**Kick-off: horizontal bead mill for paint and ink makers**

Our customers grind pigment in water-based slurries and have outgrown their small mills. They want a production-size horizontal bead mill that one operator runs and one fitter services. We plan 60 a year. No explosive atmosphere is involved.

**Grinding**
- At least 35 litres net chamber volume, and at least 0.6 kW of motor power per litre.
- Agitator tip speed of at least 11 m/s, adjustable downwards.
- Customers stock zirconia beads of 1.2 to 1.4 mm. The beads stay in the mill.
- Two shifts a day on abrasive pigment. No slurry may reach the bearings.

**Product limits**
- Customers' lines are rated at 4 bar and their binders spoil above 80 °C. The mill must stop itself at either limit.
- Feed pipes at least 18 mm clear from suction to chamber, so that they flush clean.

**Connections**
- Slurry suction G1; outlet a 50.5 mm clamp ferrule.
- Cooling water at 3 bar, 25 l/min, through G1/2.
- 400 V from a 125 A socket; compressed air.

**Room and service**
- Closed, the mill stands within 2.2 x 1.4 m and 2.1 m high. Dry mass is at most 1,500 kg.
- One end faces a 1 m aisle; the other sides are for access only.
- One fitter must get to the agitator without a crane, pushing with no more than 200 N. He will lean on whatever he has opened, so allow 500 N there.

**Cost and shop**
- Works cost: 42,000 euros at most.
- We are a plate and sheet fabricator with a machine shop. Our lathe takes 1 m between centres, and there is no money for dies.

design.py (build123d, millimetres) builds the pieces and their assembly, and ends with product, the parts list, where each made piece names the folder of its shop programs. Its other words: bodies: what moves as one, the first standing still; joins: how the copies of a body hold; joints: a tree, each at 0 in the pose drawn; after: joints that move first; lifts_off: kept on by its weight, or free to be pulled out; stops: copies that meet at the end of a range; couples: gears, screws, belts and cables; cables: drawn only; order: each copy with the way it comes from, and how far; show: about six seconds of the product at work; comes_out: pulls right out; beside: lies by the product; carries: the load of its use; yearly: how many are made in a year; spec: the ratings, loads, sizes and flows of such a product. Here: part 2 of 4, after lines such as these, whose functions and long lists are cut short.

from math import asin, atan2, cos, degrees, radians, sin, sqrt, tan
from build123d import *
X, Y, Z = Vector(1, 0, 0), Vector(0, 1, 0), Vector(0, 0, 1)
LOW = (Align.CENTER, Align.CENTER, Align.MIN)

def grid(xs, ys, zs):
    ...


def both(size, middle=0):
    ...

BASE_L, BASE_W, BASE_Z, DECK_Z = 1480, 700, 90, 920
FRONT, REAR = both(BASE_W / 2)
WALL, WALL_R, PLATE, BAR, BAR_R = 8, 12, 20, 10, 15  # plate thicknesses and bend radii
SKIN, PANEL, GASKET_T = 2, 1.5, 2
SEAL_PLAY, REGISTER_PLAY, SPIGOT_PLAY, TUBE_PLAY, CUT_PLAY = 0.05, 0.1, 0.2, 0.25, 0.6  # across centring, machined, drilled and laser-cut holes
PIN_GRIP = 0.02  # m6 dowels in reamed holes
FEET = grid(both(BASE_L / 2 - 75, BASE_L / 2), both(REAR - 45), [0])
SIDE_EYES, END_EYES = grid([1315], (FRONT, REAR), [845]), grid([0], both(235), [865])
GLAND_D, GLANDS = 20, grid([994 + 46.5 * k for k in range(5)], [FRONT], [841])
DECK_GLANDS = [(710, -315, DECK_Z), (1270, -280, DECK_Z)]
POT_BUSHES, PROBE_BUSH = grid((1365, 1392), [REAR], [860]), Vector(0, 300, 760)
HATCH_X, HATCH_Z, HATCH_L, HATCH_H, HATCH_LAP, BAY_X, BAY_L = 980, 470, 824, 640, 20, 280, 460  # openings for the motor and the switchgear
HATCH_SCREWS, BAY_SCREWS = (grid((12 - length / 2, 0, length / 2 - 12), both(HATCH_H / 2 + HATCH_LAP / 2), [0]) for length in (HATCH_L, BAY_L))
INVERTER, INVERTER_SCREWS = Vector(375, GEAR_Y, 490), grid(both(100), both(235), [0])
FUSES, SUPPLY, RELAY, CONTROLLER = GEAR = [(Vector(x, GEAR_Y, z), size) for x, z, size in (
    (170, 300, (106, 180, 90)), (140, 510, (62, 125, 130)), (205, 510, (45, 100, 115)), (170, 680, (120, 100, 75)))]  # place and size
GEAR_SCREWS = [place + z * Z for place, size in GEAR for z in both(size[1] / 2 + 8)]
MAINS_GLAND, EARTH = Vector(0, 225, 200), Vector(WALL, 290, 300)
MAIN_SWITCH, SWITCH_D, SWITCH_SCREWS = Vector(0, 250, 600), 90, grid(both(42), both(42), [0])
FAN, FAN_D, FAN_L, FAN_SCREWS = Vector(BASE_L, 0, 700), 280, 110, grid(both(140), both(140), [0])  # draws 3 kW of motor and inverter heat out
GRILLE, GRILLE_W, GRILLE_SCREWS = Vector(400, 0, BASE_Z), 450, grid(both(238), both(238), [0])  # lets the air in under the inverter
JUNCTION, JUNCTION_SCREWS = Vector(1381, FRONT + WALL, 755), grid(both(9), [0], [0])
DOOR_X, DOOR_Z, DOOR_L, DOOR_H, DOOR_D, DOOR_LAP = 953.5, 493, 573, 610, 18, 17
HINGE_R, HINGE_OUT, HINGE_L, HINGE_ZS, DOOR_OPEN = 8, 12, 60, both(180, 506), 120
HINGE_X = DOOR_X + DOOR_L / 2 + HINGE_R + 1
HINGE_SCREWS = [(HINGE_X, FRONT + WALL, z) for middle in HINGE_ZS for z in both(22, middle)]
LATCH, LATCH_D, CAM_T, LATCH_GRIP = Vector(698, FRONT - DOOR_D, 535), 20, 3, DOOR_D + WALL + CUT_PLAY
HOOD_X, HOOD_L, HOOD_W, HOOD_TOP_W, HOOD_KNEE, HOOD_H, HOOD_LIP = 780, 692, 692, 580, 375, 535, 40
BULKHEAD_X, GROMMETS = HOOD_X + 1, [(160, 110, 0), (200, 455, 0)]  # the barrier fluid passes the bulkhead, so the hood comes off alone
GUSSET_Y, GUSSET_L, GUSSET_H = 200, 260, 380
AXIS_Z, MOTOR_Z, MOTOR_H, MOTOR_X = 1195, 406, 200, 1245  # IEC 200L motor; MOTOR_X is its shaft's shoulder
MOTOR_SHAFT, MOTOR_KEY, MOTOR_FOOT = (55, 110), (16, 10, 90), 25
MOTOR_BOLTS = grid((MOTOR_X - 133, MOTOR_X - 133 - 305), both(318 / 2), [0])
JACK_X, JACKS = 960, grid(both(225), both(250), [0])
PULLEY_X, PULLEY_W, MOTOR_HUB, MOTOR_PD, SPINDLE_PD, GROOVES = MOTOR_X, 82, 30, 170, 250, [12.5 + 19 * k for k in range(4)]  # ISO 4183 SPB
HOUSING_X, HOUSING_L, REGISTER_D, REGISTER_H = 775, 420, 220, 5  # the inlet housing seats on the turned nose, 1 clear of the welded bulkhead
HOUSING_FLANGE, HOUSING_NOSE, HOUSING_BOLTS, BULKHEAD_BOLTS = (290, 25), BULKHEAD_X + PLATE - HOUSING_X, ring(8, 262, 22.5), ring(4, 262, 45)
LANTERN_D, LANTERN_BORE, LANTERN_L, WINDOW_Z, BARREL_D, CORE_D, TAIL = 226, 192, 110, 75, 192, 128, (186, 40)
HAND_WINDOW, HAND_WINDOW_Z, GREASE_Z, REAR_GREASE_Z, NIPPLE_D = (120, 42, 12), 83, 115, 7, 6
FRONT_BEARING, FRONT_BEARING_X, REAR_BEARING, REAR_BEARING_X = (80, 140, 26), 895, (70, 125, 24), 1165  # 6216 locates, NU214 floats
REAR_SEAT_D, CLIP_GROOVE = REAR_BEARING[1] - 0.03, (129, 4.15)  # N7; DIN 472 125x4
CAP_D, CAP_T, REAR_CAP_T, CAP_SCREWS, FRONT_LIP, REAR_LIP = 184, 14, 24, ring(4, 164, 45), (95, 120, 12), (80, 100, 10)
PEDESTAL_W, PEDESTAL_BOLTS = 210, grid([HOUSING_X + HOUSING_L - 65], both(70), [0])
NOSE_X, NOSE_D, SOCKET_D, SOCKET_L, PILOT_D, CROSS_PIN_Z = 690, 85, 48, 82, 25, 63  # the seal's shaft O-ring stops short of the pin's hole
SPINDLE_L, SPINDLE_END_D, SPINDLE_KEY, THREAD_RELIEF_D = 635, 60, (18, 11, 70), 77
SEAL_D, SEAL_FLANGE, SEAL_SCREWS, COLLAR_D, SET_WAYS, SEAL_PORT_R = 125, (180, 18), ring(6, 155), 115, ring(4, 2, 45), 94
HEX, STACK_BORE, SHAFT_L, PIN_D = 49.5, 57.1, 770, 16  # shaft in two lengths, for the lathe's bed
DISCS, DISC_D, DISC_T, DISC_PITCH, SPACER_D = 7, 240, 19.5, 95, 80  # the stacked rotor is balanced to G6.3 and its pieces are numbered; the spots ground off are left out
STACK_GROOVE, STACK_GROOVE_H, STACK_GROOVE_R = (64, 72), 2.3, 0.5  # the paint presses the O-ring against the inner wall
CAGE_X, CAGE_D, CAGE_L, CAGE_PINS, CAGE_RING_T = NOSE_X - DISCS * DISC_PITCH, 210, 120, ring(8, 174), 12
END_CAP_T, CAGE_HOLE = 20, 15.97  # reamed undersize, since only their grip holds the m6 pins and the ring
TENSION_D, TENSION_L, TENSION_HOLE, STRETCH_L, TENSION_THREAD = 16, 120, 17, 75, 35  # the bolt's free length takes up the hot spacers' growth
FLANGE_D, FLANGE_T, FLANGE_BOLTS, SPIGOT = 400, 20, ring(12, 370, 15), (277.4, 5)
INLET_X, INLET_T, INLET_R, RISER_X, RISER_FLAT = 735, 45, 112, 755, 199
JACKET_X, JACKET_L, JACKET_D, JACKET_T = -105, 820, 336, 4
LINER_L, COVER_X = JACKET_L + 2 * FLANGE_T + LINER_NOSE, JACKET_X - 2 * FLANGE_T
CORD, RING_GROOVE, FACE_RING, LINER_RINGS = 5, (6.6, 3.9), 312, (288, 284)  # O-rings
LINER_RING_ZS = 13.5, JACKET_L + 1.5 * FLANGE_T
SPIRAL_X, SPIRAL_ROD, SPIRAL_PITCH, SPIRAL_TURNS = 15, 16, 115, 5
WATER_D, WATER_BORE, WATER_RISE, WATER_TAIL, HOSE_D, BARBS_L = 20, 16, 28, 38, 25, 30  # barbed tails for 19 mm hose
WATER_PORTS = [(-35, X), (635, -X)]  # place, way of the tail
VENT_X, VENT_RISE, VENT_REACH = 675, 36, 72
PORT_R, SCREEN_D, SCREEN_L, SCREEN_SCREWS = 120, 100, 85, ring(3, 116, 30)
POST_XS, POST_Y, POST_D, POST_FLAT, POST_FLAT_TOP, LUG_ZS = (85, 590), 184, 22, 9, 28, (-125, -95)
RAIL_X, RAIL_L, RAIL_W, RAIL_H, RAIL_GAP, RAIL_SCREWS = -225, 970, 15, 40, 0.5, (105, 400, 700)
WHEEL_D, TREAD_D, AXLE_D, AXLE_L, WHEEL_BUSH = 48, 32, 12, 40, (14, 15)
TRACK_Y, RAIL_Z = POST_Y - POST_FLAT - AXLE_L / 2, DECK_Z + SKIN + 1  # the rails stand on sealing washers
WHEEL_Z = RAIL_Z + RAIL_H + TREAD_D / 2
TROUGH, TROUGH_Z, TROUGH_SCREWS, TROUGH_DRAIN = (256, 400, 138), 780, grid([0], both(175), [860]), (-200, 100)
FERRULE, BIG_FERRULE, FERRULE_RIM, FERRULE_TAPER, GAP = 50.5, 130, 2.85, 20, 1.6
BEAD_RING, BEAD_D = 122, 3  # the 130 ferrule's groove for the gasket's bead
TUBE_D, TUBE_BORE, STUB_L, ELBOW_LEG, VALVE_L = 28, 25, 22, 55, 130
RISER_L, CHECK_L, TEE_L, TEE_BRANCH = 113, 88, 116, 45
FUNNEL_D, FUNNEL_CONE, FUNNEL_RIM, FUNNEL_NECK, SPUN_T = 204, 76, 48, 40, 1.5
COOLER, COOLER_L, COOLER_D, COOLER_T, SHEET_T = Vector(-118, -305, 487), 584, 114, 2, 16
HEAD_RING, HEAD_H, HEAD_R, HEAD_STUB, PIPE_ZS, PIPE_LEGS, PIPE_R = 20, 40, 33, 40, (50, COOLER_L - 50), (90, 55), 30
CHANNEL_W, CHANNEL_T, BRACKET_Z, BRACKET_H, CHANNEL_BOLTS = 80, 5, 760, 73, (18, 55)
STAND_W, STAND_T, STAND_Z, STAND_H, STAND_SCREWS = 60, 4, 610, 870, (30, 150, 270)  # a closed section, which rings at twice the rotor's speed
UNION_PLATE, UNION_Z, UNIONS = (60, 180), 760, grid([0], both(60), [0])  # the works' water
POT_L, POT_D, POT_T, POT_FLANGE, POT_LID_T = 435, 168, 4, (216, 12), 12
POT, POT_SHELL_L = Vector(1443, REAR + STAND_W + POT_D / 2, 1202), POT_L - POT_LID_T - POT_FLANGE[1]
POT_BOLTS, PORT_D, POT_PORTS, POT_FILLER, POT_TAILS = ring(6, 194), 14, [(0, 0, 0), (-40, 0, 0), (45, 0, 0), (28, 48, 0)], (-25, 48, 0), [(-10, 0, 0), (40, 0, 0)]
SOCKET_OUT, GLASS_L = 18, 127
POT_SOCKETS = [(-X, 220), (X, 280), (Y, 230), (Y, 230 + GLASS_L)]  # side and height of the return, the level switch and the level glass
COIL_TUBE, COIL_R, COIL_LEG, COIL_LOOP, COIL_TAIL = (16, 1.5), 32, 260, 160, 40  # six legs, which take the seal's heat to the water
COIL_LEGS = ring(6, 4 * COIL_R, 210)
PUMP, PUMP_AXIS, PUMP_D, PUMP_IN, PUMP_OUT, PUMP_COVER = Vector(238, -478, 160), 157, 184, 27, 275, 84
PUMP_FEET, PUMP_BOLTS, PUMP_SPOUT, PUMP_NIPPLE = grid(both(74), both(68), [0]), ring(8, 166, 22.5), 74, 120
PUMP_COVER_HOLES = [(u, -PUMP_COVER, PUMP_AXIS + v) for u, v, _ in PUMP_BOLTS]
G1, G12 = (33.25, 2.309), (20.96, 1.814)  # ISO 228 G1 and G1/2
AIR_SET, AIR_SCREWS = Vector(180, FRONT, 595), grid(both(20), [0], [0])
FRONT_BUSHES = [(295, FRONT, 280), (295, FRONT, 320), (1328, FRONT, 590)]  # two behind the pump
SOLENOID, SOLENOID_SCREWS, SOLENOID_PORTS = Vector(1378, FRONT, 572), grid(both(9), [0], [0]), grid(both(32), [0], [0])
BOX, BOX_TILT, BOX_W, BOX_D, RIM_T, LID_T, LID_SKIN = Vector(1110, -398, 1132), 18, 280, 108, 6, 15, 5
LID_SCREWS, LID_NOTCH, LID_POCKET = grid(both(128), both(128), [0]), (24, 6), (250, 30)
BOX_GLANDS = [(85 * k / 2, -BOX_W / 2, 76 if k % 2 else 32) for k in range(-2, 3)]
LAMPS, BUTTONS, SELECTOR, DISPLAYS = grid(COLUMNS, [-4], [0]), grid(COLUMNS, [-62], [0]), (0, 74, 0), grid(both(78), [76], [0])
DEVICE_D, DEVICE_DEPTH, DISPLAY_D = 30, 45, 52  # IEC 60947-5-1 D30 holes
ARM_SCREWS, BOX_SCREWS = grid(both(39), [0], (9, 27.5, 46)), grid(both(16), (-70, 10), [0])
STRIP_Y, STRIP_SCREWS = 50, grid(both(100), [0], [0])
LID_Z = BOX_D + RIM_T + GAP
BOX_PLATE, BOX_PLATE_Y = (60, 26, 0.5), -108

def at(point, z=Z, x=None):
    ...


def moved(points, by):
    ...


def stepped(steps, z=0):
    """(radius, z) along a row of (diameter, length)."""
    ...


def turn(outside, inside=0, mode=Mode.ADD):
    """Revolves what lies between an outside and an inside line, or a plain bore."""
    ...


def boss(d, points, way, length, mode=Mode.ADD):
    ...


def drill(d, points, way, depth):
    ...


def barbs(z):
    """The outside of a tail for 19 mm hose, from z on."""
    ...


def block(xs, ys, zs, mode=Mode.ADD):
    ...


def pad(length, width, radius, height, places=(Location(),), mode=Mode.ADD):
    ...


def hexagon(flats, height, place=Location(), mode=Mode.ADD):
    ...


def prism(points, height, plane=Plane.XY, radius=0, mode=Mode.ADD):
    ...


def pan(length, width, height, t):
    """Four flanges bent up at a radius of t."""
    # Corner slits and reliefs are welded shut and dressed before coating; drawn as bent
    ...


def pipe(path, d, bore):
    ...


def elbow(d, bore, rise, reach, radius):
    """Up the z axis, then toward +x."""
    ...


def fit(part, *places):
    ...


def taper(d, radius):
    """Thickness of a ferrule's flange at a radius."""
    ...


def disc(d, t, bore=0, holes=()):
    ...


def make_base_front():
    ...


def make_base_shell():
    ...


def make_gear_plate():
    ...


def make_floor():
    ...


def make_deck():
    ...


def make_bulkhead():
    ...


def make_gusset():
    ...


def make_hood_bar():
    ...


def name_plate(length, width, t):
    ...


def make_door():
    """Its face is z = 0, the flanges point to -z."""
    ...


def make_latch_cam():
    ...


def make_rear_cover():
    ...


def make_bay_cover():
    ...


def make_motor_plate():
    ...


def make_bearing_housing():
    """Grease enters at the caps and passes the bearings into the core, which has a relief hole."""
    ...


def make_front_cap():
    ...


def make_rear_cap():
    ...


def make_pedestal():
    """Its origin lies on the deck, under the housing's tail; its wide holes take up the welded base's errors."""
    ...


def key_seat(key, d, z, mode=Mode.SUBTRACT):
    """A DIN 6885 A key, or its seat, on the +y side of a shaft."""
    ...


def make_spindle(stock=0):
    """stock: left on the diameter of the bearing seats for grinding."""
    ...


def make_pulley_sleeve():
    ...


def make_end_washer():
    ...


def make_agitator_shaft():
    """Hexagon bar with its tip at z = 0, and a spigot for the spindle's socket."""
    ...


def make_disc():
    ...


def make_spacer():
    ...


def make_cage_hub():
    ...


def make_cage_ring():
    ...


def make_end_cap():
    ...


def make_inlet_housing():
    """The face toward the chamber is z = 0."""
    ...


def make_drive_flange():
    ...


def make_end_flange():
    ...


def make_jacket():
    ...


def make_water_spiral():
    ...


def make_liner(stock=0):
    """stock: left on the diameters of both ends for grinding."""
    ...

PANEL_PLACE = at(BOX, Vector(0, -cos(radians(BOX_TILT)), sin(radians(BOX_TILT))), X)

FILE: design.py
def make_control_box():
    with BuildPart() as part:
        pan(BOX_W, BOX_W, BOX_D, SKIN)
        drill(GLAND_D + 0.5, BOX_GLANDS, Y, SKIN)
        drill(9, BOX_SCREWS, Z, SKIN)
        drill(4.5, moved(STRIP_SCREWS, STRIP_Y * Y), Z, SKIN)
    return part.part

def box_frame(t, hole):
    with BuildPart() as part:
        pad(BOX_W, BOX_W, 3, t)
        pad(LID_POCKET[0], *LID_POCKET, t, mode=Mode.SUBTRACT)
        drill(hole, LID_SCREWS, Z, t)
    return part.part


def make_box_rim():
    return box_frame(RIM_T, 6)


def make_lid_gasket():
    return box_frame(GASKET_T, 6.6)


def make_box_lid():
    notch, depth = LID_NOTCH
    with BuildPart() as part:
        pad(BOX_W, BOX_W, 3, LID_T)
        pad(LID_POCKET[0], *LID_POCKET, LID_T - LID_SKIN, mode=Mode.SUBTRACT)
        pad(2 * notch, 2 * notch, notch / 2, depth, [Pos(p) for p in grid(both(BOX_W / 2), both(BOX_W / 2), [LID_T - depth])], Mode.SUBTRACT)
        drill(6.6, LID_SCREWS, Z, LID_T)
        drill(DEVICE_D + 0.5, LAMPS + BUTTONS + [SELECTOR], Z, LID_T)
        drill(DISPLAY_D + 0.5, DISPLAYS, Z, LID_T)
    return part.part


def make_box_plate():
    return name_plate(*BOX_PLATE)


# ---- Bought: fasteners, seals, bearings

FLATS = {5: 8, 6: 10, 8: 13, 10: 16, 12: 18, 16: 24, 20: 30, 24: 36, 32: 41, 52: 58, G12[0]: 27}


def screw(d, length):
    with BuildPart() as part:
        turn(stepped([(d, length), ({4: 7, 5: 8.5, 6: 10, 8: 13, 10: 16, 12: 18}[d], d)], -length))
        hexagon(0.8 * d, d, Pos(0, 0, 0.45 * d), Mode.SUBTRACT)
    return part.part


def button_screw(d, length):
    with BuildPart() as part:
        turn(stepped([(d, length), (1.8 * d, 0.15 * d)], -length) + [(0.4 * d, 0.55 * d)])
        hexagon(0.6 * d, d, Pos(0, 0, 0.2 * d), Mode.SUBTRACT)
    return part.part


def bolt(d, length):
    with BuildPart() as part:
        hexagon(FLATS[d], {8: 5.3, 10: 6.4, 16: 10, 20: 12.5}[d])
        boss(d, [(0, 0, 0)], -Z, length)
    return part.part


def nut(d, height=0):
    with BuildPart() as part:
        height = height or {5: 4.7, 6: 6, 8: 6.8, 10: 8.4, 12: 10.8, 16: 14.8, 20: 18, 24: 21.5}[d]
        hexagon(FLATS[d], height)
        drill(d, [(0, 0, 0)], Z, height)
    return part.part


def round_part(steps, z=0, bore=0):
    with BuildPart() as part:
        turn(stepped(steps, z), bore)
    return part.part


def shoulder_screw(length):
    return round_part([(10, 16), (AXLE_D - 0.06, length), (18, 9)], -16)


def o_ring(bore, cord):
    with BuildPart() as part:
        Torus((bore + cord) / 2, cord / 2)
    return part.part


def bearing_rings(bore, outside, width):
    split_d = bore + 0.32 * (outside - bore)
    return disc(split_d, width, bore), disc(outside, width, split_d + 0.2)


def make_circlip():
    with BuildPart() as part:
        add(disc(CLIP_GROOVE[0], 4, CLIP_GROOVE[0] - 14))
        block(both(8), (0, CLIP_GROOVE[0]), (0, 4), Mode.SUBTRACT)
    return part.part


def key(size, d):
    with BuildPart() as part:
        key_seat(size, d, 0, Mode.ADD)
    return part.part


def gland(d, thread, bore):
    with BuildPart() as part:
        hexagon(1.3 * d, 0.25 * d)
        hexagon(1.2 * d, 0.5 * d, Pos(0, 0, 0.55 * d))
        turn(stepped([(d, thread + 0.55 * d), (1.15 * d, 0.65 * d)], -thread) + [(0.4 * d, 1.4 * d)])
        if bore:
            drill(bore, [-thread * Z], Z, thread + 2 * d)
    return part.part


def make_foot():
    with BuildPart() as part:
        turn([(62, 0), (62, 30), (20, 46)])
        fillet(part.edges().filter_by(GeomType.CIRCLE).sort_by(Axis.Z)[1], 20)
        boss(24, [46 * Z], Z, 100)
    return part.part


def make_eye_bolt():
    with BuildPart() as part:
        turn(stepped([(16, 27), (35, 8)], -27) + [(11, 14)])
        with Locations(at(31 * Z, Y)):
            Torus(24.5, 7)
        drill(40, [-Z], -Z, 30)
        boss(16, [(0, 0, 0)], -Z, 27)
    return part.part

# ---- Bought: drive

def make_motor():
    """Its shaft's shoulder is z = 0, and y is up."""
    foot_xs = [x - MOTOR_X for x, _, _ in MOTOR_BOLTS]
    with BuildPart() as part:
        turn([(150, -665), (197, -620), (197, -520), (172, -520), (172, -50), (70, -15), (70, -2)])
        with PolarLocations(183, 13, -30, 240, endpoint=True), Locations(-285 * Z):
            Box(28, 6, 440)
        for side in both(1):
            block((side * 120, side * 195), (-MOTOR_H, MOTOR_FOOT - MOTOR_H), (min(foot_xs) - 35, max(foot_xs) + 35))
            block((side * 100, side * 130), (-MOTOR_H, -100), (min(foot_xs) - 35, max(foot_xs) + 35))
        block(both(90), (140, 290), (-300, -110))  # terminal box
        drill(19, [(y, -MOTOR_H, x - MOTOR_X) for x, y, _ in MOTOR_BOLTS], Y, MOTOR_FOOT)
        drill(60.2, [(0, 0, 0)], -Z, 120)
    return part.part


def make_motor_shaft():
    with BuildPart() as part:
        turn(stepped([(60, 120), MOTOR_SHAFT], -120))
        key_seat(MOTOR_KEY, MOTOR_SHAFT[0], MOTOR_SHAFT[1] / 2)
        drill(20, [MOTOR_SHAFT[1] * Z], -Z, 42)
    return part.part


def vee(middle, top, depth):
    """An SPB groove or rib from its top radius down."""
    return [(top - down, middle + side * (8.2 - down * tan(radians(19)))) for side, down in ((-1, 0), (-1, depth), (1, depth), (1, 0))]


def pulley(pitch_d, bore, size, hub):
    top = pitch_d / 2 + 3.5
    with BuildPart() as part:
        turn([(55, -hub), (55, 0)] * (hub > 0) + [(top, 0), *(p for z in GROOVES for p in vee(z, top, 17.5)), (top, PULLEY_W)], bore)
        block(both(size[0] / 2), (0, bore / 2 + 4.3), (-hub, PULLEY_W), Mode.SUBTRACT)
    return part.part


def make_belt():
    """Four ribs under one band, about the spindle's axis."""
    big, small, span = SPINDLE_PD / 2 + 3.5, MOTOR_PD / 2 + 3.5, AXIS_Z - MOTOR_Z
    lean = degrees(asin((big - small) / span))
    ribs = [p for z in GROOVES for p in vee(z, 0, 12)]
    with BuildPart() as part:
        with BuildLine() as path:
            top = CenterArc((0, 0), big, -lean, 180 + 2 * lean)
            bottom = CenterArc((0, -span), small, 180 + lean, 180 - 2 * lean)
            Line(top @ 1, bottom @ 0)
            Line(bottom @ 1, top @ 0)
        with BuildSketch(Plane(top @ 0, (top @ 0).normalized(), (top @ 0).normalized().cross(Z))):
            Polygon((3, ribs[0][1]), *ribs, (3, ribs[-1][1]), align=None)
        sweep(path=path.wire())
    return part.part


def make_seal_body():
    """Its flange bears at z = 0."""
    nose = INLET_T - REGISTER_H
    with BuildPart() as part:
        turn(stepped([(SEAL_D - SEAL_PLAY, nose - 20), (117, RING_GROOVE[0]), (SEAL_D - SEAL_PLAY, 20 - RING_GROOVE[0]), SEAL_FLANGE, (130, 42)], -nose), 100.2)
        drill(11, SEAL_SCREWS, Z, SEAL_FLANGE[1])
        for way in (Y, -Y):  # barrier fluid out at the top and in at the bottom, by push-in elbows that face the windows
            boss(14, [155 / 2 * way + SEAL_FLANGE[1] * Z], Z, WINDOW_Z + 8 - SEAL_FLANGE[1])
            boss(13, [SEAL_PORT_R * way + WINDOW_Z * Z], -way, 16)
    return part.part


def make_seal_sleeve():
    with BuildPart() as part:
        turn(stepped([(100, 105), (COLLAR_D, 24)], -43), NOSE_D + 0.06)
        for way in SET_WAYS:
            drill(8, [WINDOW_Z * Z], way, COLLAR_D)
    return part.part


def make_screen():
    """Wedge wire on six rods, with slots of 0.5."""
    wires = 18
    with BuildPart() as part:
        add(disc(132, 8, 84, [(6.6, SCREEN_SCREWS)]))
        fit(disc(SCREEN_D, 3.5, SCREEN_D - 6), *[Pos(0, 0, 8.5 + 4 * k) for k in range(wires)])
        fit(disc(SCREEN_D, SCREEN_L - 8.5 - 4 * wires), Pos(0, 0, 8.5 + 4 * wires))
        with PolarLocations(SCREEN_D / 2 - 4.5, 6):
            Box(5, 3, SCREEN_L, align=LOW)
    return part.part


# ---- Bought: pipework

def ferrule(length=STUB_L, d=FERRULE, tube_d=TUBE_D, bore=TUBE_BORE):
    """Its sealing face is z = 0."""
    with BuildPart() as part:
        turn([(d / 2, 0), (d / 2, FERRULE_RIM), (tube_d / 2, taper(d, tube_d / 2)), (tube_d / 2, length)], bore)
    return part.part


def big_ferrule(length, bore):
    with BuildPart() as part:
        add(ferrule(length, BIG_FERRULE, COOLER_D, bore))
        Torus(BEAD_RING / 2, BEAD_D / 2, mode=Mode.SUBTRACT)
    return part.part


def make_head_gasket():
    with BuildPart() as part:
        add(disc(BIG_FERRULE, GASKET_T, COOLER_D - 2 * SPUN_T))
        with BuildSketch(Plane.XZ), Locations((BEAD_RING / 2, GASKET_T / 2)):
            SlotCenterToCenter(GAP, BEAD_D - 0.2, 90)
        revolve(axis=Axis.Z)
    return part.part


def make_drain_screen():
    """A clamp gasket round a plate with slots of 0.5; it is taken out to empty the beads."""
    with BuildPart() as part:
        add(disc(FERRULE, GASKET_T))
        with BuildSketch():
            with GridLocations(1.5, 0, 15, 1):
                Rectangle(0.5, TUBE_BORE)
            Circle(TUBE_BORE / 2 - 0.5, mode=Mode.INTERSECT)
        extrude(amount=GASKET_T, mode=Mode.SUBTRACT)
    return part.part


def clamp_half(d, inner, wing):
    """Half of a hinged ring about the middle of the gasket: the hinge lies at -x, lugs and wing screw at +x."""
    flank, outer = [(r, GAP / 2 + taper(d, r)) for r in (inner, d / 2 + 0.3)], d / 2 + 6
    with BuildPart() as part:
        turn([(inner, -8), (outer - 3, -8), (outer, -4), (outer, 4), (outer - 3, 8), (inner, 8)], [(r, -z) for r, z in flank] + flank[::-1])
        block((outer - 3, outer + 14), both(9), both(6))
        block((-outer - 7, 2 - outer), both(7), both(5))
        split(bisect_by=Plane.XZ, keep=Keep.TOP if wing else Keep.BOTTOM)
        if wing:
            boss(10, [(outer + 8, -9, 0)], -Y, 18)
            pad(32, 15, 6, 5, [Pos(outer + 8, -33, -2.5)])
    return part.part


def clamp_elbow(d, bore, rise, reach, radius):
    with BuildPart() as part:
        elbow(d, bore, rise, reach - 10, radius)
        fit(ferrule(10, tube_d=d, bore=bore), at((reach, 0, rise), -X))
    return part.part


def make_hose_elbow():
    with BuildPart() as tail:
        hexagon(27, 12)
        turn(stepped([(WATER_D, WATER_TAIL - 22)]) + barbs(WATER_TAIL - 22))
        drill(WATER_BORE, [(0, 0, 0)], Z, WATER_TAIL + BARBS_L)
    with BuildPart() as part:
        elbow(WATER_D, WATER_BORE, WATER_RISE, 22, 16)
        fit(tail.part, at((22, 0, WATER_RISE), X, Y))
    return part.part


def make_hose_clip():
    """About the hose's end at z = 0, with its worm toward +x."""
    with BuildPart() as part:
        turn(stepped([(HOSE_D + 2, 10)], 8), HOSE_D)
        boss(8, [(HOSE_D / 2 + 4.5, -9, 13)], Y, 20)
    return part.part


def clamped_body(length, steps):
    """A straight fitting with a ferrule at each end."""
    end = (length - sum(step[1] for step in steps)) / 2
    fit(ferrule(end), Location(), at(length * Z, -Z))
    turn(stepped(steps, end), TUBE_BORE)


def make_valve_body():
    with BuildPart() as part:
        clamped_body(VALVE_L, [(40, 16), (52, 54), (40, 16)])
        boss(22, [(20, 0, VALVE_L / 2)], X, 24)
        with Locations(VALVE_L / 2 * Z):
            Sphere(21, rotation=(0, 0, 90), mode=Mode.SUBTRACT)
        drill(10.1, [VALVE_L / 2 * Z], X, 50)
    return part.part


def make_valve_ball():
    """Shut, with the lever across the pipe."""
    with BuildPart() as part:
        Sphere(20.95, rotation=(90, 0, 90))
        boss(10, [(0, 0, 0)], X, 53)
        block((45, 48), (-10, 45), both(9))
        drill(TUBE_BORE, [-25 * Y], Y, 50)
    return part.part


def make_valve_grip():
    with BuildPart() as part:
        prism([(43, 45), (50, 45), (76, 115), (69, 117)], 20, Plane.XY.offset(-10))
    return part.part


def make_check_valve():
    with BuildPart() as part:
        clamped_body(CHECK_L, [(46, 18), (64, 14), (46, 18)])
    return part.part


def make_tee():
    with BuildPart() as part:
        clamped_body(TEE_L, [(TUBE_D, TEE_L - 20)])
        fit(ferrule(TEE_BRANCH), at((-TEE_BRANCH, 0, TEE_L / 2), X))
        drill(TUBE_BORE, [(0, 0, 0)], Z, TEE_L)
        drill(TUBE_BORE - 1, [TEE_L / 2 * Z], -X, TEE_BRANCH)
    return part.part


def make_gauge():
    """A 100 contact gauge on a diaphragm seal; its dial faces -x."""
    with BuildPart() as part:
        add(ferrule(14, bore=0))
        turn(stepped([(34, 12), (20, 34)], 14))
        fit(round_part([(100, 78), (8, 10), (12, 6)]), at((10, 0, 100), -X))
    return part.part


def make_gauge_plug():
    with BuildPart() as part:
        pad(28, 56, 4, 28, [at((-6, -50, 106), -Y, X)])
    return part.part


def hose(d, start, start_way, bends, end, end_way):
    """A braided hose with a crimped clamp end at each side, about its first end."""
    ends = at((0, 0, 0), start_way), at(end - start, -end_way)
    with BuildPart() as part:
        fit(ferrule(), *ends)
        fit(round_part([(d + 3, 26)], STUB_L, TUBE_BORE), *ends)
        with BuildLine() as line:
            FilletPolyline(48 * start_way, *moved([p for p, _ in bends], -start), end - start - 48 * end_way, radius=[r for _, r in bends])
        pipe(line.wire(), d, TUBE_BORE)
    return part.part


def make_pump():
    """It stands on z = 0."""
    # Ball checks, diaphragms and the far cover's bolts are left out
    middle = PUMP_AXIS * Z
    with BuildPart() as half:
        turn([(42, 0), (42, 30), (78, 60), (PUMP_D / 2, 60), (PUMP_D / 2, PUMP_COVER), (70, PUMP_COVER), (40, 104)])
    with BuildPart() as part:
        fit(half.part, at(middle, Y, X), at(middle, -Y, X))
        block((-45, 60), both(28), (PUMP_AXIS - 50, PUMP_AXIS + 75))  # air valve
        for side in both(1):
            prism([(-62, 4), (62, 4), (62, PUMP_AXIS - 60), (-62, PUMP_AXIS - 60)], 14, Plane.XZ.offset(side * 67 - 7))
            block(both(86), (side * 54, side * 82), (0, 8))
            block(both(38), (side * 66, side * 110), (PUMP_OUT - 32, PUMP_OUT - 20))
        boss(44, grid([0], both(88), [PUMP_IN]), Z, PUMP_OUT - PUMP_IN)
        boss(46, grid([0], [-112], (PUMP_IN, PUMP_OUT)), Y, 224)
        boss(G1[0], [PUMP_IN * Z], -X, PUMP_NIPPLE)
        fit(ferrule(PUMP_SPOUT), at((-PUMP_SPOUT, 0, PUMP_OUT), X))
        drill(24, grid([0], both(88), [PUMP_IN]), Z, PUMP_OUT - PUMP_IN)
        drill(26, grid([0], [-102], (PUMP_IN, PUMP_OUT)), Y, 204)
        drill(TUBE_BORE, grid([0], [0], (PUMP_IN, PUMP_OUT)), -X, PUMP_NIPPLE)
        drill(9, PUMP_FEET, Z, 8)
        drill(8, PUMP_COVER_HOLES, Y, 24)
    return part.part


def make_strainer():
    """Along +z from its outlet; the screen leg slants toward -y."""
    with BuildPart() as part:
        turn(stepped([(52, 150), (G1[0], 58)]))
        for z in (0, 126):
            hexagon(56, 24, Pos(0, 0, z))
        fit(round_part([(48, 92), (56, 14), (28, 12)]), at(112 * Z, Vector(0, -sin(radians(42)), -cos(radians(42)))))
        drill(TUBE_BORE, [(0, 0, 0)], Z, 208)
        drill(G1[0], [(0, 0, 0)], Z, 22)
    return part.part


def make_union():
    with BuildPart() as part:
        turn(stepped([(G12[0], 38)], -30) + barbs(8))
        hexagon(27, 8)
        drill(15, [-30 * Z], Z, 38 + BARBS_L)
    return part.part


def port_fitting(d, steps):
    """Screws into a port at z = 0."""
    hexagon(d + 5, 8)
    turn(stepped([(d, 10), (d, 8), *steps], -10))


def make_pot_gauge():
    with BuildPart() as part:
        port_fitting(PORT_D, [(16, 72)])
        boss(63, [(-14, 0, 110)], X, 30)
    return part.part


def make_gas_valve():
    with BuildPart() as part:
        port_fitting(PORT_D, [(13, 32), (18, 16), (10, 18)])
        block((-20, 28), (-13, -8), (43, 52))
    return part.part


def make_level_glass():
    """Its lower banjo bolt is the z axis, and y is up."""
    with BuildPart() as part:
        block(both(15), (-15, GLASS_L + 15), (0, 24))
        pad(12, GLASS_L - 30, 5, 4, [Pos(0, GLASS_L / 2, 20)], Mode.SUBTRACT)
        for y in (0, GLASS_L):
            boss(PORT_D, [y * Y], -Z, 10)
            hexagon(19, 7, Pos(0, y, 24))
    return part.part


def probe(steps, reach):
    """A sensor whose tip reaches so far through its port."""
    with BuildPart() as part:
        port_fitting(PORT_D, steps)
        boss(6, [(0, 0, 0)], -Z, reach)
    return part.part


def make_grease_nipple():
    with BuildPart() as part:
        hexagon(7, 3)
        turn(stepped([(NIPPLE_D, 8.5), (4.5, 4), (6.5, 2)], -5.5) + [(1.5, 11)])
    return part.part


def plain_fitting(d, steps, bore=0):
    with BuildPart() as part:
        port_fitting(d, steps)
        if bore:
            drill(bore, [-10 * Z], Z, 100)
    return part.part


# ---- Bought: air, controls, door furniture (each bears on its wall at z = 0, with y up)

def make_air_set():
    with BuildPart() as part:
        for x, top in ((-20, 62), (20, 46)):
            block(both(19, x), both(22), (0, 52))
            boss(30 if x < 0 else 16, [(x, 22, 30)], Y, top - 22)
        boss(28, [(-20, 0, 52)], Z, 12)  # gauge
        boss(12, [(-96, 0, 30)], X, 200)
        boss(12, [(104, 6, 30)], -Y, 26)
        drill(6, AIR_SCREWS, Z, 12)
    return part.part


def make_air_bowls():
    return round_part([(30, 52), (20, 8), (8, 16)])


def make_throttle():
    with BuildPart() as part:
        block(both(16), both(12), both(12))
        boss(7, [12 * Y], Y, 24)
        drill(12, [-16 * X], X, 32)
    return part.part


def make_solenoid():
    with BuildPart() as part:
        block(both(17), (-18, 18), (0, 36))
        block((-24, 12), (18, 66), (4, 32))  # coil
        boss(18, [(-24, 52, 18)], -X, 16)
        boss(14, [(-39, 0, 20)], X, 78)
        boss(11, moved(SOLENOID_PORTS, 20 * Z), -Z, 34)
        drill(5, SOLENOID_SCREWS, Z, 12)
    return part.part


def terminal_block(length, screws):
    with BuildPart() as part:
        block(both(length / 2), both(14), (0, 24))
        drill(4, screws, Z, 14)
    return part.part


def make_earth_lug():
    with BuildPart() as part:
        add(disc(13, 1, 6.4))
        block((-24, -5), both(3), (0, 1))
        block((-24, -12), both(3), (1, 6))
    return part.part


def make_fan():
    """Its finger guard has slots of 8."""
    with BuildPart() as part:
        pad(FAN_D + 30, FAN_D + 30, 10, SKIN)
        with BuildSketch():
            with GridLocations(12, 0, 22, 1):
                Rectangle(8, FAN_D)
            Circle(FAN_D / 2 - 6, mode=Mode.INTERSECT)
        extrude(amount=SKIN, mode=Mode.SUBTRACT)
        turn(stepped([(FAN_D, FAN_L)], -FAN_L), FAN_D - 10)
        boss(90, [(0, 0, 0)], -Z, FAN_L)
        drill(6.6, FAN_SCREWS, Z, SKIN)
    return part.part


def make_grille():
    with BuildPart() as part:
        pad(GRILLE_W + 50, GRILLE_W + 50, 10, SKIN)
        with BuildSketch():
            with GridLocations(12, 0, 37, 1):
                Rectangle(8, GRILLE_W - 10)
        extrude(amount=SKIN, mode=Mode.SUBTRACT)
        drill(6.6, GRILLE_SCREWS, Z, SKIN)
    return part.part


def make_main_switch():
    with BuildPart() as part:
        pad(SWITCH_D + 14, SWITCH_D + 14, 6, SKIN)
        turn(stepped([(SWITCH_D, 90 + SKIN), (66, 14)], -90))
        block(both(7), both(33), (0, 38))
        drill(6.6, SWITCH_SCREWS, Z, SKIN)
    return part.part


def make_inverter():
    with BuildPart() as part:
        block(both(125), both(250), (0, 4))
        block(both(125), both(215), (4, 210))
        block(both(45), (40, 170), (210, 220))
        drill(6.6, INVERTER_SCREWS, Z, 4)
    return part.part


def switchgear(width, height, depth):
    """A unit on its mounting foot, with a row of terminals at each end."""
    with BuildPart() as part:
        block(both(width / 2), both(height / 2 + 15), (0, 4))
        block(both(width / 2), both(height / 2), (4, depth - 20))
        block(both(width / 2), both(height / 2 - 15), (4, depth))
        drill(5.5, grid([0], both(height / 2 + 8), [0]), Z, 4)
    return part.part


def make_beacon_base():
    with BuildPart() as part:
        turn(stepped([(GLAND_D, 14)], -14) + [(41, 0), (44, 47)])
        drill(18, [(26, -34, 24)], Vector(0.6, -0.8, 0), 10)  # sounder
    return part.part


def make_beacon_lens():
    with BuildPart() as part:
        turn([(43, 0), (40, 88)])
        fillet(part.edges().sort_by(Axis.Z)[-1], 22)
        boss(14, [88 * Z], Z, 4)
        with PolarLocations(43, 20), Locations(Rot(0, -2, 0) * Pos(0, 0, 4)):  # flutes
            Cylinder(1.5, 60, align=LOW, mode=Mode.SUBTRACT)
    return part.part


def rear_device(cap, grip=False):
    """Goes in from behind the lid; a ring nut holds it."""
    with BuildPart() as part:
        turn(stepped([(36, DEVICE_DEPTH - LID_SKIN), (DEVICE_D, LID_SKIN + 9), (24, cap)], -DEVICE_DEPTH))
        fillet(part.edges().sort_by(Axis.Z)[-1], 2)
        if grip:
            block(both(11), both(3), (9, 24))
    return part.part


def front_device(head):
    return round_part([(DEVICE_D, DEVICE_DEPTH + 1), *head], -DEVICE_DEPTH)


def make_legend_plate():
    with BuildPart() as part:
        turn(stepped([(36, 1)]))
        block(both(18), (0, 25), (0, 1))
        drill(DEVICE_D + 0.5, [(0, 0, 0)], Z, 1)
    return part.part


def make_display():
    with BuildPart() as part:
        pad(68, 70, 5, 10)
        block(both(21), both(19), (6, 10), Mode.SUBTRACT)
        boss(DISPLAY_D, [(0, 0, 0)], -Z, DEVICE_DEPTH)
    return part.part


def make_display_glass():
    with BuildPart() as part:
        block(both(21), both(19), (6, 8))
    return part.part


def make_hinge_base():
    """Its pin is the z axis; the wall lies toward +y."""
    with BuildPart() as part:
        boss(2 * HINGE_R, [-HINGE_L / 2 * Z], Z, HINGE_L)
        block(both(HINGE_R), (0, HINGE_OUT), both(HINGE_L / 2))
        block(both(HINGE_R), (-HINGE_R, HINGE_OUT - 3), both(HINGE_L / 4), Mode.SUBTRACT)
        boss(6, [-HINGE_L / 2 * Z], Z, HINGE_L)
        drill(5, [(0, HINGE_OUT, z - HINGE_ZS[0]) for _, _, z in HINGE_SCREWS[:2]], -Y, 10)
    return part.part


def make_hinge_leaf():
    half, heel = HINGE_L / 4 - 0.1, radians(degrees(asin((HINGE_OUT - 3) / 11)) - DOOR_OPEN)
    with BuildPart() as part:
        boss(2 * HINGE_R, [-half * Z], Z, 2 * half)
        block((-HINGE_R - 1, 0), (-3, HINGE_R), both(half))
        prism([(0, 0), (7, -2), (11 * cos(heel), 11 * sin(heel)), (0, -7)], 2 * half, Plane.XY.offset(-half))  # heel: stops the open door
        boss(5, [(-HINGE_R - 1, HINGE_OUT - DOOR_D / 2, 0)], -X, 9)
        drill(6.1, [-half * Z], Z, 2 * half)
    return part.part


def make_latch_body():
    with BuildPart() as part:
        pad(28, 106, 13, 5, [Pos(0, -37)])
        boss(LATCH_D, [(0, 0, 0)], -Z, DOOR_D + WALL - 2)
        boss(14, [(0, -70, 5)], Z, 3)  # lock barrel
        block(both(1), both(4, -70), (2, 8), Mode.SUBTRACT)
        drill(12.1, [5 * Z], -Z, 40)
    return part.part


def make_latch_handle():
    depth = LATCH_GRIP
    with BuildPart() as part:
        pad(20, 68, 9, 6, [Pos(0, -24, 5)])
        boss(12, [5 * Z], -Z, depth + 5)
        block(both(4), both(4), (-depth - CAM_T + 0.2, -depth))
        drill(5, [-(depth + CAM_T) * Z], Z, 14)
    return part.part


# ---- Places

def on_axis(x, way=X, z=AXIS_Z):
    """On the chamber's axis, with the piece's y up."""
    return at((x, 0, z), way, way.X * Y)


def each(place, points, part, turned=Location()):
    return [place * Pos(p) * turned * part for p in points]


def along(points, way, part):
    return [at(p, way) * part for p in points]


def on_front(point):
    return at(point, -Y, X)


def on_rear(point):
    return at(point, Y, -X)


FLIP = Rot(180, 0, 0)
HOOD_PLACE, LID_PLACE = Pos(HOOD_X, 0, DECK_Z), PANEL_PLACE * Pos(0, 0, LID_Z + LID_T)

MOTOR_PLATE_Z, TAIL_X, SHAFT_X = MOTOR_Z - MOTOR_H - PLATE, HOUSING_X + HOUSING_L, NOSE_X + SOCKET_L - 2 - SHAFT_L
SHAFT_ENDS = on_axis(PULLEY_X + PULLEY_W + MOTOR_HUB, z=MOTOR_Z), on_axis(PULLEY_X + PULLEY_W)
DISC_XS = [NOSE_X - DISC_T - k * DISC_PITCH for k in range(DISCS)]
STACK_RINGS = [x for start, t in [*((x, DISC_T) for x in DISC_XS), (CAGE_X - PLATE, PLATE)] for x in (start + t - STACK_GROOVE_H / 2, start + STACK_GROOVE_H / 2)]
POSTS = [(x, side) for x in POST_XS for side in both(1)]
AXLES = [at((x, side * (POST_Y - POST_FLAT), WHEEL_Z), -side * Y) for x, side in POSTS]
STOP_PLACE, BULKHEAD_PLACE = on_axis(RAIL_X - BAR, z=RAIL_Z), on_axis(BULKHEAD_X, z=DECK_Z)
BRACKET_BOLTS, STAND_BOLTS = grid([0], [COOLER.Y], [BRACKET_Z + z for z in CHANNEL_BOLTS]), grid([POT.X], [REAR], [STAND_Z + z for z in STAND_SCREWS])
SUMP = Vector(*TROUGH_DRAIN, TROUGH_Z - STUB_L)
FILL = Vector(COVER_X - ELBOW_LEG, 0, AXIS_Z + PORT_R + ELBOW_LEG)
DRAIN = Vector(COVER_X - STUB_L, 0, AXIS_Z - PORT_R)  # its valve takes a hose to a bucket
FUNNEL_AT = FILL + (VALVE_L + 2 * GAP) * Z
VALVES = at(FILL + GAP * Z, Z, -X), at(DRAIN - GAP * X, -X, Z)
JACKET_BORE_R = JACKET_D / 2 - JACKET_T
VENT = Vector(VENT_X, -VENT_REACH, AXIS_Z + JACKET_BORE_R + VENT_RISE)
RISER_TOP = Vector(RISER_X, 0, AXIS_Z + RISER_FLAT + RISER_L)
TEE = RISER_TOP + (CHECK_L + 2 * GAP) * Z
GAUGE, BRANCH = TEE + (TEE_L + GAP) * Z, TEE + (-TEE_BRANCH, 0, TEE_L / 2)
COOLER_ENDS = (COOLER, -Z), (COOLER + COOLER_L * Z, Z)
COOLER_IN, COOLER_OUT = (p + (GAP + HEAD_RING + HEAD_H + HEAD_STUB) * way for p, way in COOLER_ENDS)
COOLER_PIPES = [at(COOLER + (COOLER_T + 1 - COOLER_D / 2, 0, z), -X, way) for z, way in zip(PIPE_ZS, (Z, Y))]
SPOUT, POT_TOP = PUMP + (-PUMP_SPOUT, 0, PUMP_OUT), POT + (POT_L + GAP + POT_LID_T) * Z
FEED_BENDS = [(COOLER_OUT + 110 * Z, 100), ((40, -205, 1415), 600), (BRANCH - 112 * X, 220)]  # corner, radius
PUMP_BENDS = [(SPOUT - 104 * X, 80), ((-42, -385, 272), 90), (COOLER_IN - 113 * Z, 56)]
# Each clamp joint: the first ferrule's face, the way to the second, and the way of the lugs
JOINTS = [(FILL, Z, -X), (FUNNEL_AT - GAP * Z, Z, -X), (VENT, -Y, -X), (SUMP, -Z, -X), (RISER_TOP, Z, -X), (TEE - GAP * Z, Z, -X),
          (GAUGE - GAP * Z, Z, -X), (BRANCH, -X, Z), (COOLER_OUT, Z, -X), (COOLER_IN, -Z, -X), (SPOUT, -X, Z), (DRAIN, -X, Y)]
CLAMPS = [at(p + GAP / 2 * way, way, wing) for p, way, wing in JOINTS]
HEAD_CLAMPS = [at(p + GAP / 2 * way, way, wing) for (p, way), wing in zip(COOLER_ENDS, (-Y, X))]
UNION_PLACE = on_axis(POT.X - 20, -X, UNION_Z) * Pos(-REAR - STAND_W - UNION_PLATE[0] / 2, 0, CHANNEL_T)
SOCKETS = [at(POT + (POT_D / 2 - POT_T + SOCKET_OUT) * way + z * Z, way, Z.cross(way)) for way, z in POT_SOCKETS]
# Jacket out and in, exchanger in and out, coil out and in
ELBOWS = [*(at((x, 0, AXIS_Z + JACKET_BORE_R), Z, way) for x, way in WATER_PORTS), COOLER_PIPES[0] * Pos(0, 0, PIPE_LEGS[0] - WATER_RISE),
          at((COOLER_PIPES[1] * Pos(PIPE_LEGS[1], 0, PIPE_LEGS[0])).position, Y, X), *(at(POT + leg + (4 - COIL_TAIL) * Z, -Z, -X) for leg in COIL_LEGS[::5])]
HOSE_ENDS = [place * at((WATER_TAIL, 0, WATER_RISE), X, way) for place, way in zip(ELBOWS, (Z, Z, Z, Y, Z, Z))] + [UNION_PLACE * Pos(p) * Pos(0, 0, 8) for p in UNIONS]
EYES = [(Vector(p), way, x) for p, way, x in zip(SIDE_EYES + END_EYES, (-Y, Y, -X, -X), (Z, Z, Y, Y))]
SHOULDER = Vector(0, (HOOD_W - HOOD_TOP_W) / 2, HOOD_H - HOOD_KNEE).normalized()
FAN_PLACE, SWITCH_PLACE, EARTH_PLACE = at(FAN, X, Y), at(MAIN_SWITCH, -X, -Y), at(EARTH, X, Y)
# Inside the door, the two covers, the control box and its lid
EARTH_STUDS = [on_rear((DOOR_X + 220, FRONT - DOOR_D + PANEL, DOOR_Z + 260)), *(on_front((x, REAR, HATCH_Z - 280)) for x in (HATCH_X - 370, BAY_X)),
               PANEL_PLACE * Pos(-70, -40, SKIN), LID_PLACE * Pos(0, -105, -LID_SKIN) * FLIP]
MAINS_PLUG = Vector(300, REAR + 220, 65)

if __name__ == "__main__":
    front_inner, front_outer = bearing_rings(*FRONT_BEARING)
    rear_inner, rear_outer = bearing_rings(*REAR_BEARING)
    wing_half, plain_half = clamp_half(FERRULE, 19, True), clamp_half(FERRULE, 19, False)
    bush = round_part([(14.6, PLATE), (20, 3)], -PLATE, 8)
    thin_nut, cable_gland, spare_gland, push_button = nut(GLAND_D, 10), gland(GLAND_D, 14, 9), gland(GLAND_D, 14, 0), rear_device(4)
    stud, earth_lug = round_part([(7.5, 0.8), (6, 11.2)]), make_earth_lug()
    assembly = Compound(children=[
        Pos(0, 0, BASE_Z) * make_floor(),  # Floor-1
        make_base_shell(),  # Base shell-1
        make_base_front(),  # Base front-1
        Pos(0, 0, DECK_Z - PLATE) * make_deck(),  # Deck-1
        make_gear_plate(),  # Gear plate-1
        BULKHEAD_PLACE * make_bulkhead(),  # Bulkhead-1
        *[on_front((BULKHEAD_X + PLATE, y + PLATE / 2, DECK_Z)) * make_gusset() for y in both(GUSSET_Y)],  # Gusset
        on_axis(HOOD_X + HOOD_L - SKIN, z=DECK_Z) * make_hood_bar(),  # Hood bar-1
        *along(FEET, Z, make_foot()),  # Foot
        *along(moved(FEET, BASE_Z * Z), -Z, nut(24)),  # Foot nut
        *[at(*eye) * make_eye_bolt() for eye in EYES],  # Eye bolt
        *[at(p - WALL * way, -way) * nut(16) for p, way, _ in EYES],  # Eye nut
        *along(GLANDS[:2], -Y, cable_gland),  # Base gland
        *along(GLANDS[2:], -Y, spare_gland),  # Spare base gland
        *along(DECK_GLANDS, Z, bush),  # Cable bush
        *along(FRONT_BUSHES, -Y, bush),  # Cable bush
        *along(POT_BUSHES, Y, bush),  # Cable bush
        at(PROBE_BUSH, -X) * bush,  # Cable bush
        *each(BULKHEAD_PLACE, GROMMETS, round_part([(22, 3), (16.6, PLATE)], -3, 10)),  # Grommet
        at(MAINS_GLAND, -X) * gland(32, 18, 24),  # Mains gland-1
        at(MAINS_GLAND + WALL * X, X) * nut(32, 7),  # Mains gland nut-1
        at(MAINS_PLUG, X) * round_part([(50, 50), (95, 150), (130, 25), (82, 70)]),  # Mains plug-1
        SWITCH_PLACE * make_main_switch(),  # Main switch-1
        *each(SWITCH_PLACE * Pos(0, 0, SKIN), SWITCH_SCREWS, button_screw(6, 10)),  # Switch screw
        FAN_PLACE * make_fan(),  # Fan-1
        *each(FAN_PLACE * Pos(0, 0, SKIN), FAN_SCREWS, button_screw(6, 10)),  # Fan screw
        at(GRILLE, -Z, X) * make_grille(),  # Grille-1
        *each(at(GRILLE - SKIN * Z, -Z, X), GRILLE_SCREWS, button_screw(6, 10)),  # Grille screw
        on_rear(INVERTER) * make_inverter(),  # Inverter-1
        *each(on_rear(INVERTER + 4 * Y), INVERTER_SCREWS, screw(6, 10)),  # Inverter screw
        on_rear(FUSES[0]) * switchgear(*FUSES[1]),  # Fuse switch-1
        on_rear(SUPPLY[0]) * switchgear(*SUPPLY[1]),  # Power supply-1
        on_rear(RELAY[0]) * switchgear(*RELAY[1]),  # Safety relay-1
        on_rear(CONTROLLER[0]) * switchgear(*CONTROLLER[1]),  # Controller-1
        *along(moved(GEAR_SCREWS, 4 * Y), Y, screw(5, 10)),  # Gear screw
        EARTH_PLACE * disc(11, 1, 6.4),  # Earth washer-1
        *[place * stud for place in EARTH_STUDS[:4]],  # Earth stud
        EARTH_STUDS[4] * stud,  # Lid earth stud-1
        *[place * earth_lug for place in [place * Pos(0, 0, 0.8) for place in EARTH_STUDS] + [EARTH_PLACE * Pos(0, 0, 1)]],  # Earth lug
        *[place * Pos(0, 0, 1.8) * nut(6) for place in EARTH_STUDS],  # Earth nut
        EARTH_PLACE * Pos(0, 0, 2) * screw(6, 10),  # Earth screw-1
        on_rear(JUNCTION) * terminal_block(60, JUNCTION_SCREWS),  # Junction block-1
        *each(on_front(JUNCTION - WALL * Y), JUNCTION_SCREWS, button_screw(4, 16)),  # Junction screw
        on_rear((HATCH_X, REAR + PANEL, HATCH_Z)) * make_rear_cover(),  # Rear cover-1
        *each(on_rear((HATCH_X, REAR + PANEL, HATCH_Z)), HATCH_SCREWS, button_screw(6, 10)),  # Cover screw
        on_rear((BAY_X, REAR + PANEL, HATCH_Z)) * make_bay_cover(),  # Bay cover-1
        *each(on_rear((BAY_X, REAR + PANEL, HATCH_Z)), BAY_SCREWS, button_screw(6, 10)),  # Cover screw

        on_front((DOOR_X, FRONT - DOOR_D, DOOR_Z)) * make_door(),  # Door-1
        *[Pos(HINGE_X, FRONT - HINGE_OUT, z) * make_hinge_base() for z in HINGE_ZS],  # Hinge base
        *[Pos(HINGE_X, FRONT - HINGE_OUT, z) * make_hinge_leaf() for z in HINGE_ZS],  # Hinge leaf
        *along(HINGE_SCREWS, Y, screw(5, 16)),  # Hinge screw
        *[at((DOOR_X + DOOR_L / 2 - PANEL, FRONT - DOOR_D / 2, z), -X, Z) * nut(5) for z in HINGE_ZS],  # Hinge nut
        on_front(LATCH) * make_latch_body(),  # Latch body-1
        on_front(LATCH) * make_latch_handle(),  # Latch handle-1
        at(LATCH + PANEL * Y, Y, Z) * thin_nut,  # Latch nut-1
        on_front(LATCH + (LATCH_GRIP + CAM_T) * Y) * make_latch_cam(),  # Latch cam-1
        at(LATCH + (LATCH_GRIP + CAM_T) * Y, Y) * button_screw(5, 10),  # Cam screw-1

        *each(Pos(JACK_X, 0, BASE_Z + 160), JACKS, round_part([(20, 160)], -160)),  # Jack
        *[copy for z in (BASE_Z + PLATE, MOTOR_PLATE_Z - 18, MOTOR_PLATE_Z + PLATE) for copy in each(Pos(JACK_X, 0, z), JACKS, nut(20))],  # Jack nut
        Pos(JACK_X, 0, MOTOR_PLATE_Z) * make_motor_plate(),  # Motor plate-1
        on_axis(MOTOR_X, z=MOTOR_Z) * make_motor(),  # Motor-1
        on_axis(MOTOR_X, z=MOTOR_Z) * make_motor_shaft(),  # Motor shaft-1
        *each(Pos(0, 0, MOTOR_Z - MOTOR_H + MOTOR_FOOT), MOTOR_BOLTS, disc(30.7, 3.4, 17)),  # Motor washer
        *each(Pos(0, 0, MOTOR_Z - MOTOR_H + MOTOR_FOOT + 3.4), MOTOR_BOLTS, bolt(16, 45)),  # Motor bolt
        on_axis(MOTOR_X + MOTOR_SHAFT[1] / 2, z=MOTOR_Z) * key(MOTOR_KEY, MOTOR_SHAFT[0]),  # Motor key-1
        on_axis(PULLEY_X + PULLEY_W, -X, MOTOR_Z) * pulley(MOTOR_PD, MOTOR_SHAFT[0], MOTOR_KEY, MOTOR_HUB),  # Motor pulley-1
        on_axis(PULLEY_X) * pulley(SPINDLE_PD, SPINDLE_END_D, SPINDLE_KEY, 0),  # Spindle pulley-1
        on_axis(PULLEY_X) * make_belt(),  # Belt-1
        *[place * make_end_washer() for place in SHAFT_ENDS],  # End washer
        *[place * Pos(0, 0, BAR) * disc(30.7, 3.4, 21.4) for place in SHAFT_ENDS],  # Lock washer
        *[place * Pos(0, 0, BAR + 3.4) * bolt(20, 40) for place in SHAFT_ENDS],  # Pulley bolt
        on_axis(PULLEY_X + PULLEY_W / 2) * key(SPINDLE_KEY, SPINDLE_END_D),  # Spindle key-1
        on_axis(REAR_BEARING_X + REAR_BEARING[2]) * make_pulley_sleeve(),  # Pulley sleeve-1
        on_axis(NOSE_X) * make_spindle(),  # Spindle-1
        on_axis(HOUSING_X) * make_bearing_housing(),  # Bearing housing-1
        *each(on_axis(BULKHEAD_X + PLATE + HOUSING_FLANGE[1]), HOUSING_BOLTS, screw(12, 65)),  # Housing screw
        *each(on_axis(BULKHEAD_X + PLATE + HOUSING_FLANGE[1]), BULKHEAD_BOLTS, screw(12, 40)),  # Bulkhead screw
        *along([(HOUSING_X + GREASE_Z, 0, AXIS_Z + LANTERN_D / 2), (TAIL_X + BAR + REAR_GREASE_Z, 0, AXIS_Z + CAP_D / 2)], Z, make_grease_nipple()),  # Grease nipple
        on_axis(FRONT_BEARING_X) * front_inner,  # Front inner ring-1
        on_axis(FRONT_BEARING_X) * front_outer,  # Front outer ring-1
        on_axis(FRONT_BEARING_X + FRONT_BEARING[2]) * round_part([(95, 3), (105, 12)], bore=FRONT_BEARING[0]),  # Locknut-1
        on_axis(REAR_BEARING_X, -X) * make_circlip(),  # Circlip-1
        on_axis(REAR_BEARING_X) * rear_inner,  # Rear inner ring-1
        on_axis(REAR_BEARING_X) * rear_outer,  # Rear outer ring-1
        on_axis(HOUSING_X + LANTERN_L, -X) * make_front_cap(),  # Front cap-1
        on_axis(HOUSING_X + LANTERN_L - CAP_T) * disc(FRONT_LIP[1] + 0.3, FRONT_LIP[2], FRONT_LIP[0]),  # Front lip seal-1
        *each(on_axis(HOUSING_X + LANTERN_L - CAP_T, -X), CAP_SCREWS, screw(8, 30)),  # Front cap screw
        Pos(TAIL_X, 0, DECK_Z) * make_pedestal(),  # Pedestal-1
        *each(Pos(0, 0, DECK_Z + BAR), PEDESTAL_BOLTS, screw(12, 30)),  # Pedestal screw
        on_axis(TAIL_X + BAR) * make_rear_cap(),  # Rear cap-1

        on_axis(TAIL_X + BAR + REAR_CAP_T, -X) * disc(REAR_LIP[1] + 0.3, REAR_LIP[2], REAR_LIP[0]),  # Rear lip seal-1
        *each(on_axis(TAIL_X + BAR + REAR_CAP_T), CAP_SCREWS, screw(8, 50)),  # Rear cap screw

        on_axis(INLET_X) * make_inlet_housing(),  # Inlet housing-1
        on_axis(HOUSING_X) * make_seal_body(),  # Seal body-1
        on_axis(HOUSING_X) * make_seal_sleeve(),  # Seal sleeve-1
        on_axis(HOUSING_X - 20 + RING_GROOVE[0] / 2) * o_ring(117, CORD),  # Seal O-ring-1
        *each(on_axis(HOUSING_X + SEAL_FLANGE[1]), SEAL_SCREWS, screw(10, 35)),  # Seal screw
        *[on_axis(HOUSING_X + WINDOW_Z) * at((NOSE_D / 2 + 16) * Vector(way), way) * round_part([(8, 16)], -16) for way in SET_WAYS],  # Set screw
        on_axis(SHAFT_X) * make_agitator_shaft(),  # Agitator shaft-1
        at((NOSE_X + CROSS_PIN_Z, -40, AXIS_Z), Y) * disc(PIN_D + PIN_GRIP, 80),  # Cross pin-1
        *[on_axis(x) * Rot(0, 0, 180 * k) * make_disc() for k, x in enumerate(DISC_XS)],  # Disc
        *[on_axis(x, -X) * make_spacer() for x in DISC_XS],  # Spacer
        *[on_axis(x) * o_ring(STACK_GROOVE[0], 3) for x in STACK_RINGS],  # Stack O-ring
        on_axis(CAGE_X, -X) * make_cage_hub(),  # Cage hub-1
        *each(on_axis(CAGE_X, -X), CAGE_PINS, disc(PIN_D + PIN_GRIP, CAGE_L)),  # Cage pin
        on_axis(CAGE_X - CAGE_L) * make_cage_ring(),  # Cage ring-1
        on_axis(CAGE_X - PLATE, -X) * make_end_cap(),  # End cap-1
        on_axis(CAGE_X - PLATE - END_CAP_T, -X) * disc(30, 3, 17),  # Tension washer-1
        on_axis(CAGE_X - PLATE - END_CAP_T - 3, -X) * bolt(TENSION_D, TENSION_L),  # Tension bolt-1

        on_axis(JACKET_X) * make_jacket(),  # Jacket-1
        on_axis(SPIRAL_X) * make_water_spiral(),  # Water spiral-1
        on_axis(INLET_X, -X) * make_drive_flange(),  # Drive flange-1
        on_axis(COVER_X + FLANGE_T) * make_end_flange(),  # End flange-1
        on_axis(COVER_X + FLANGE_T) * make_liner(),  # Liner-1
        on_axis(COVER_X + FLANGE_T + LINER_RING_ZS[0]) * o_ring(LINER_RINGS[0], CORD),  # Liner O-ring-1
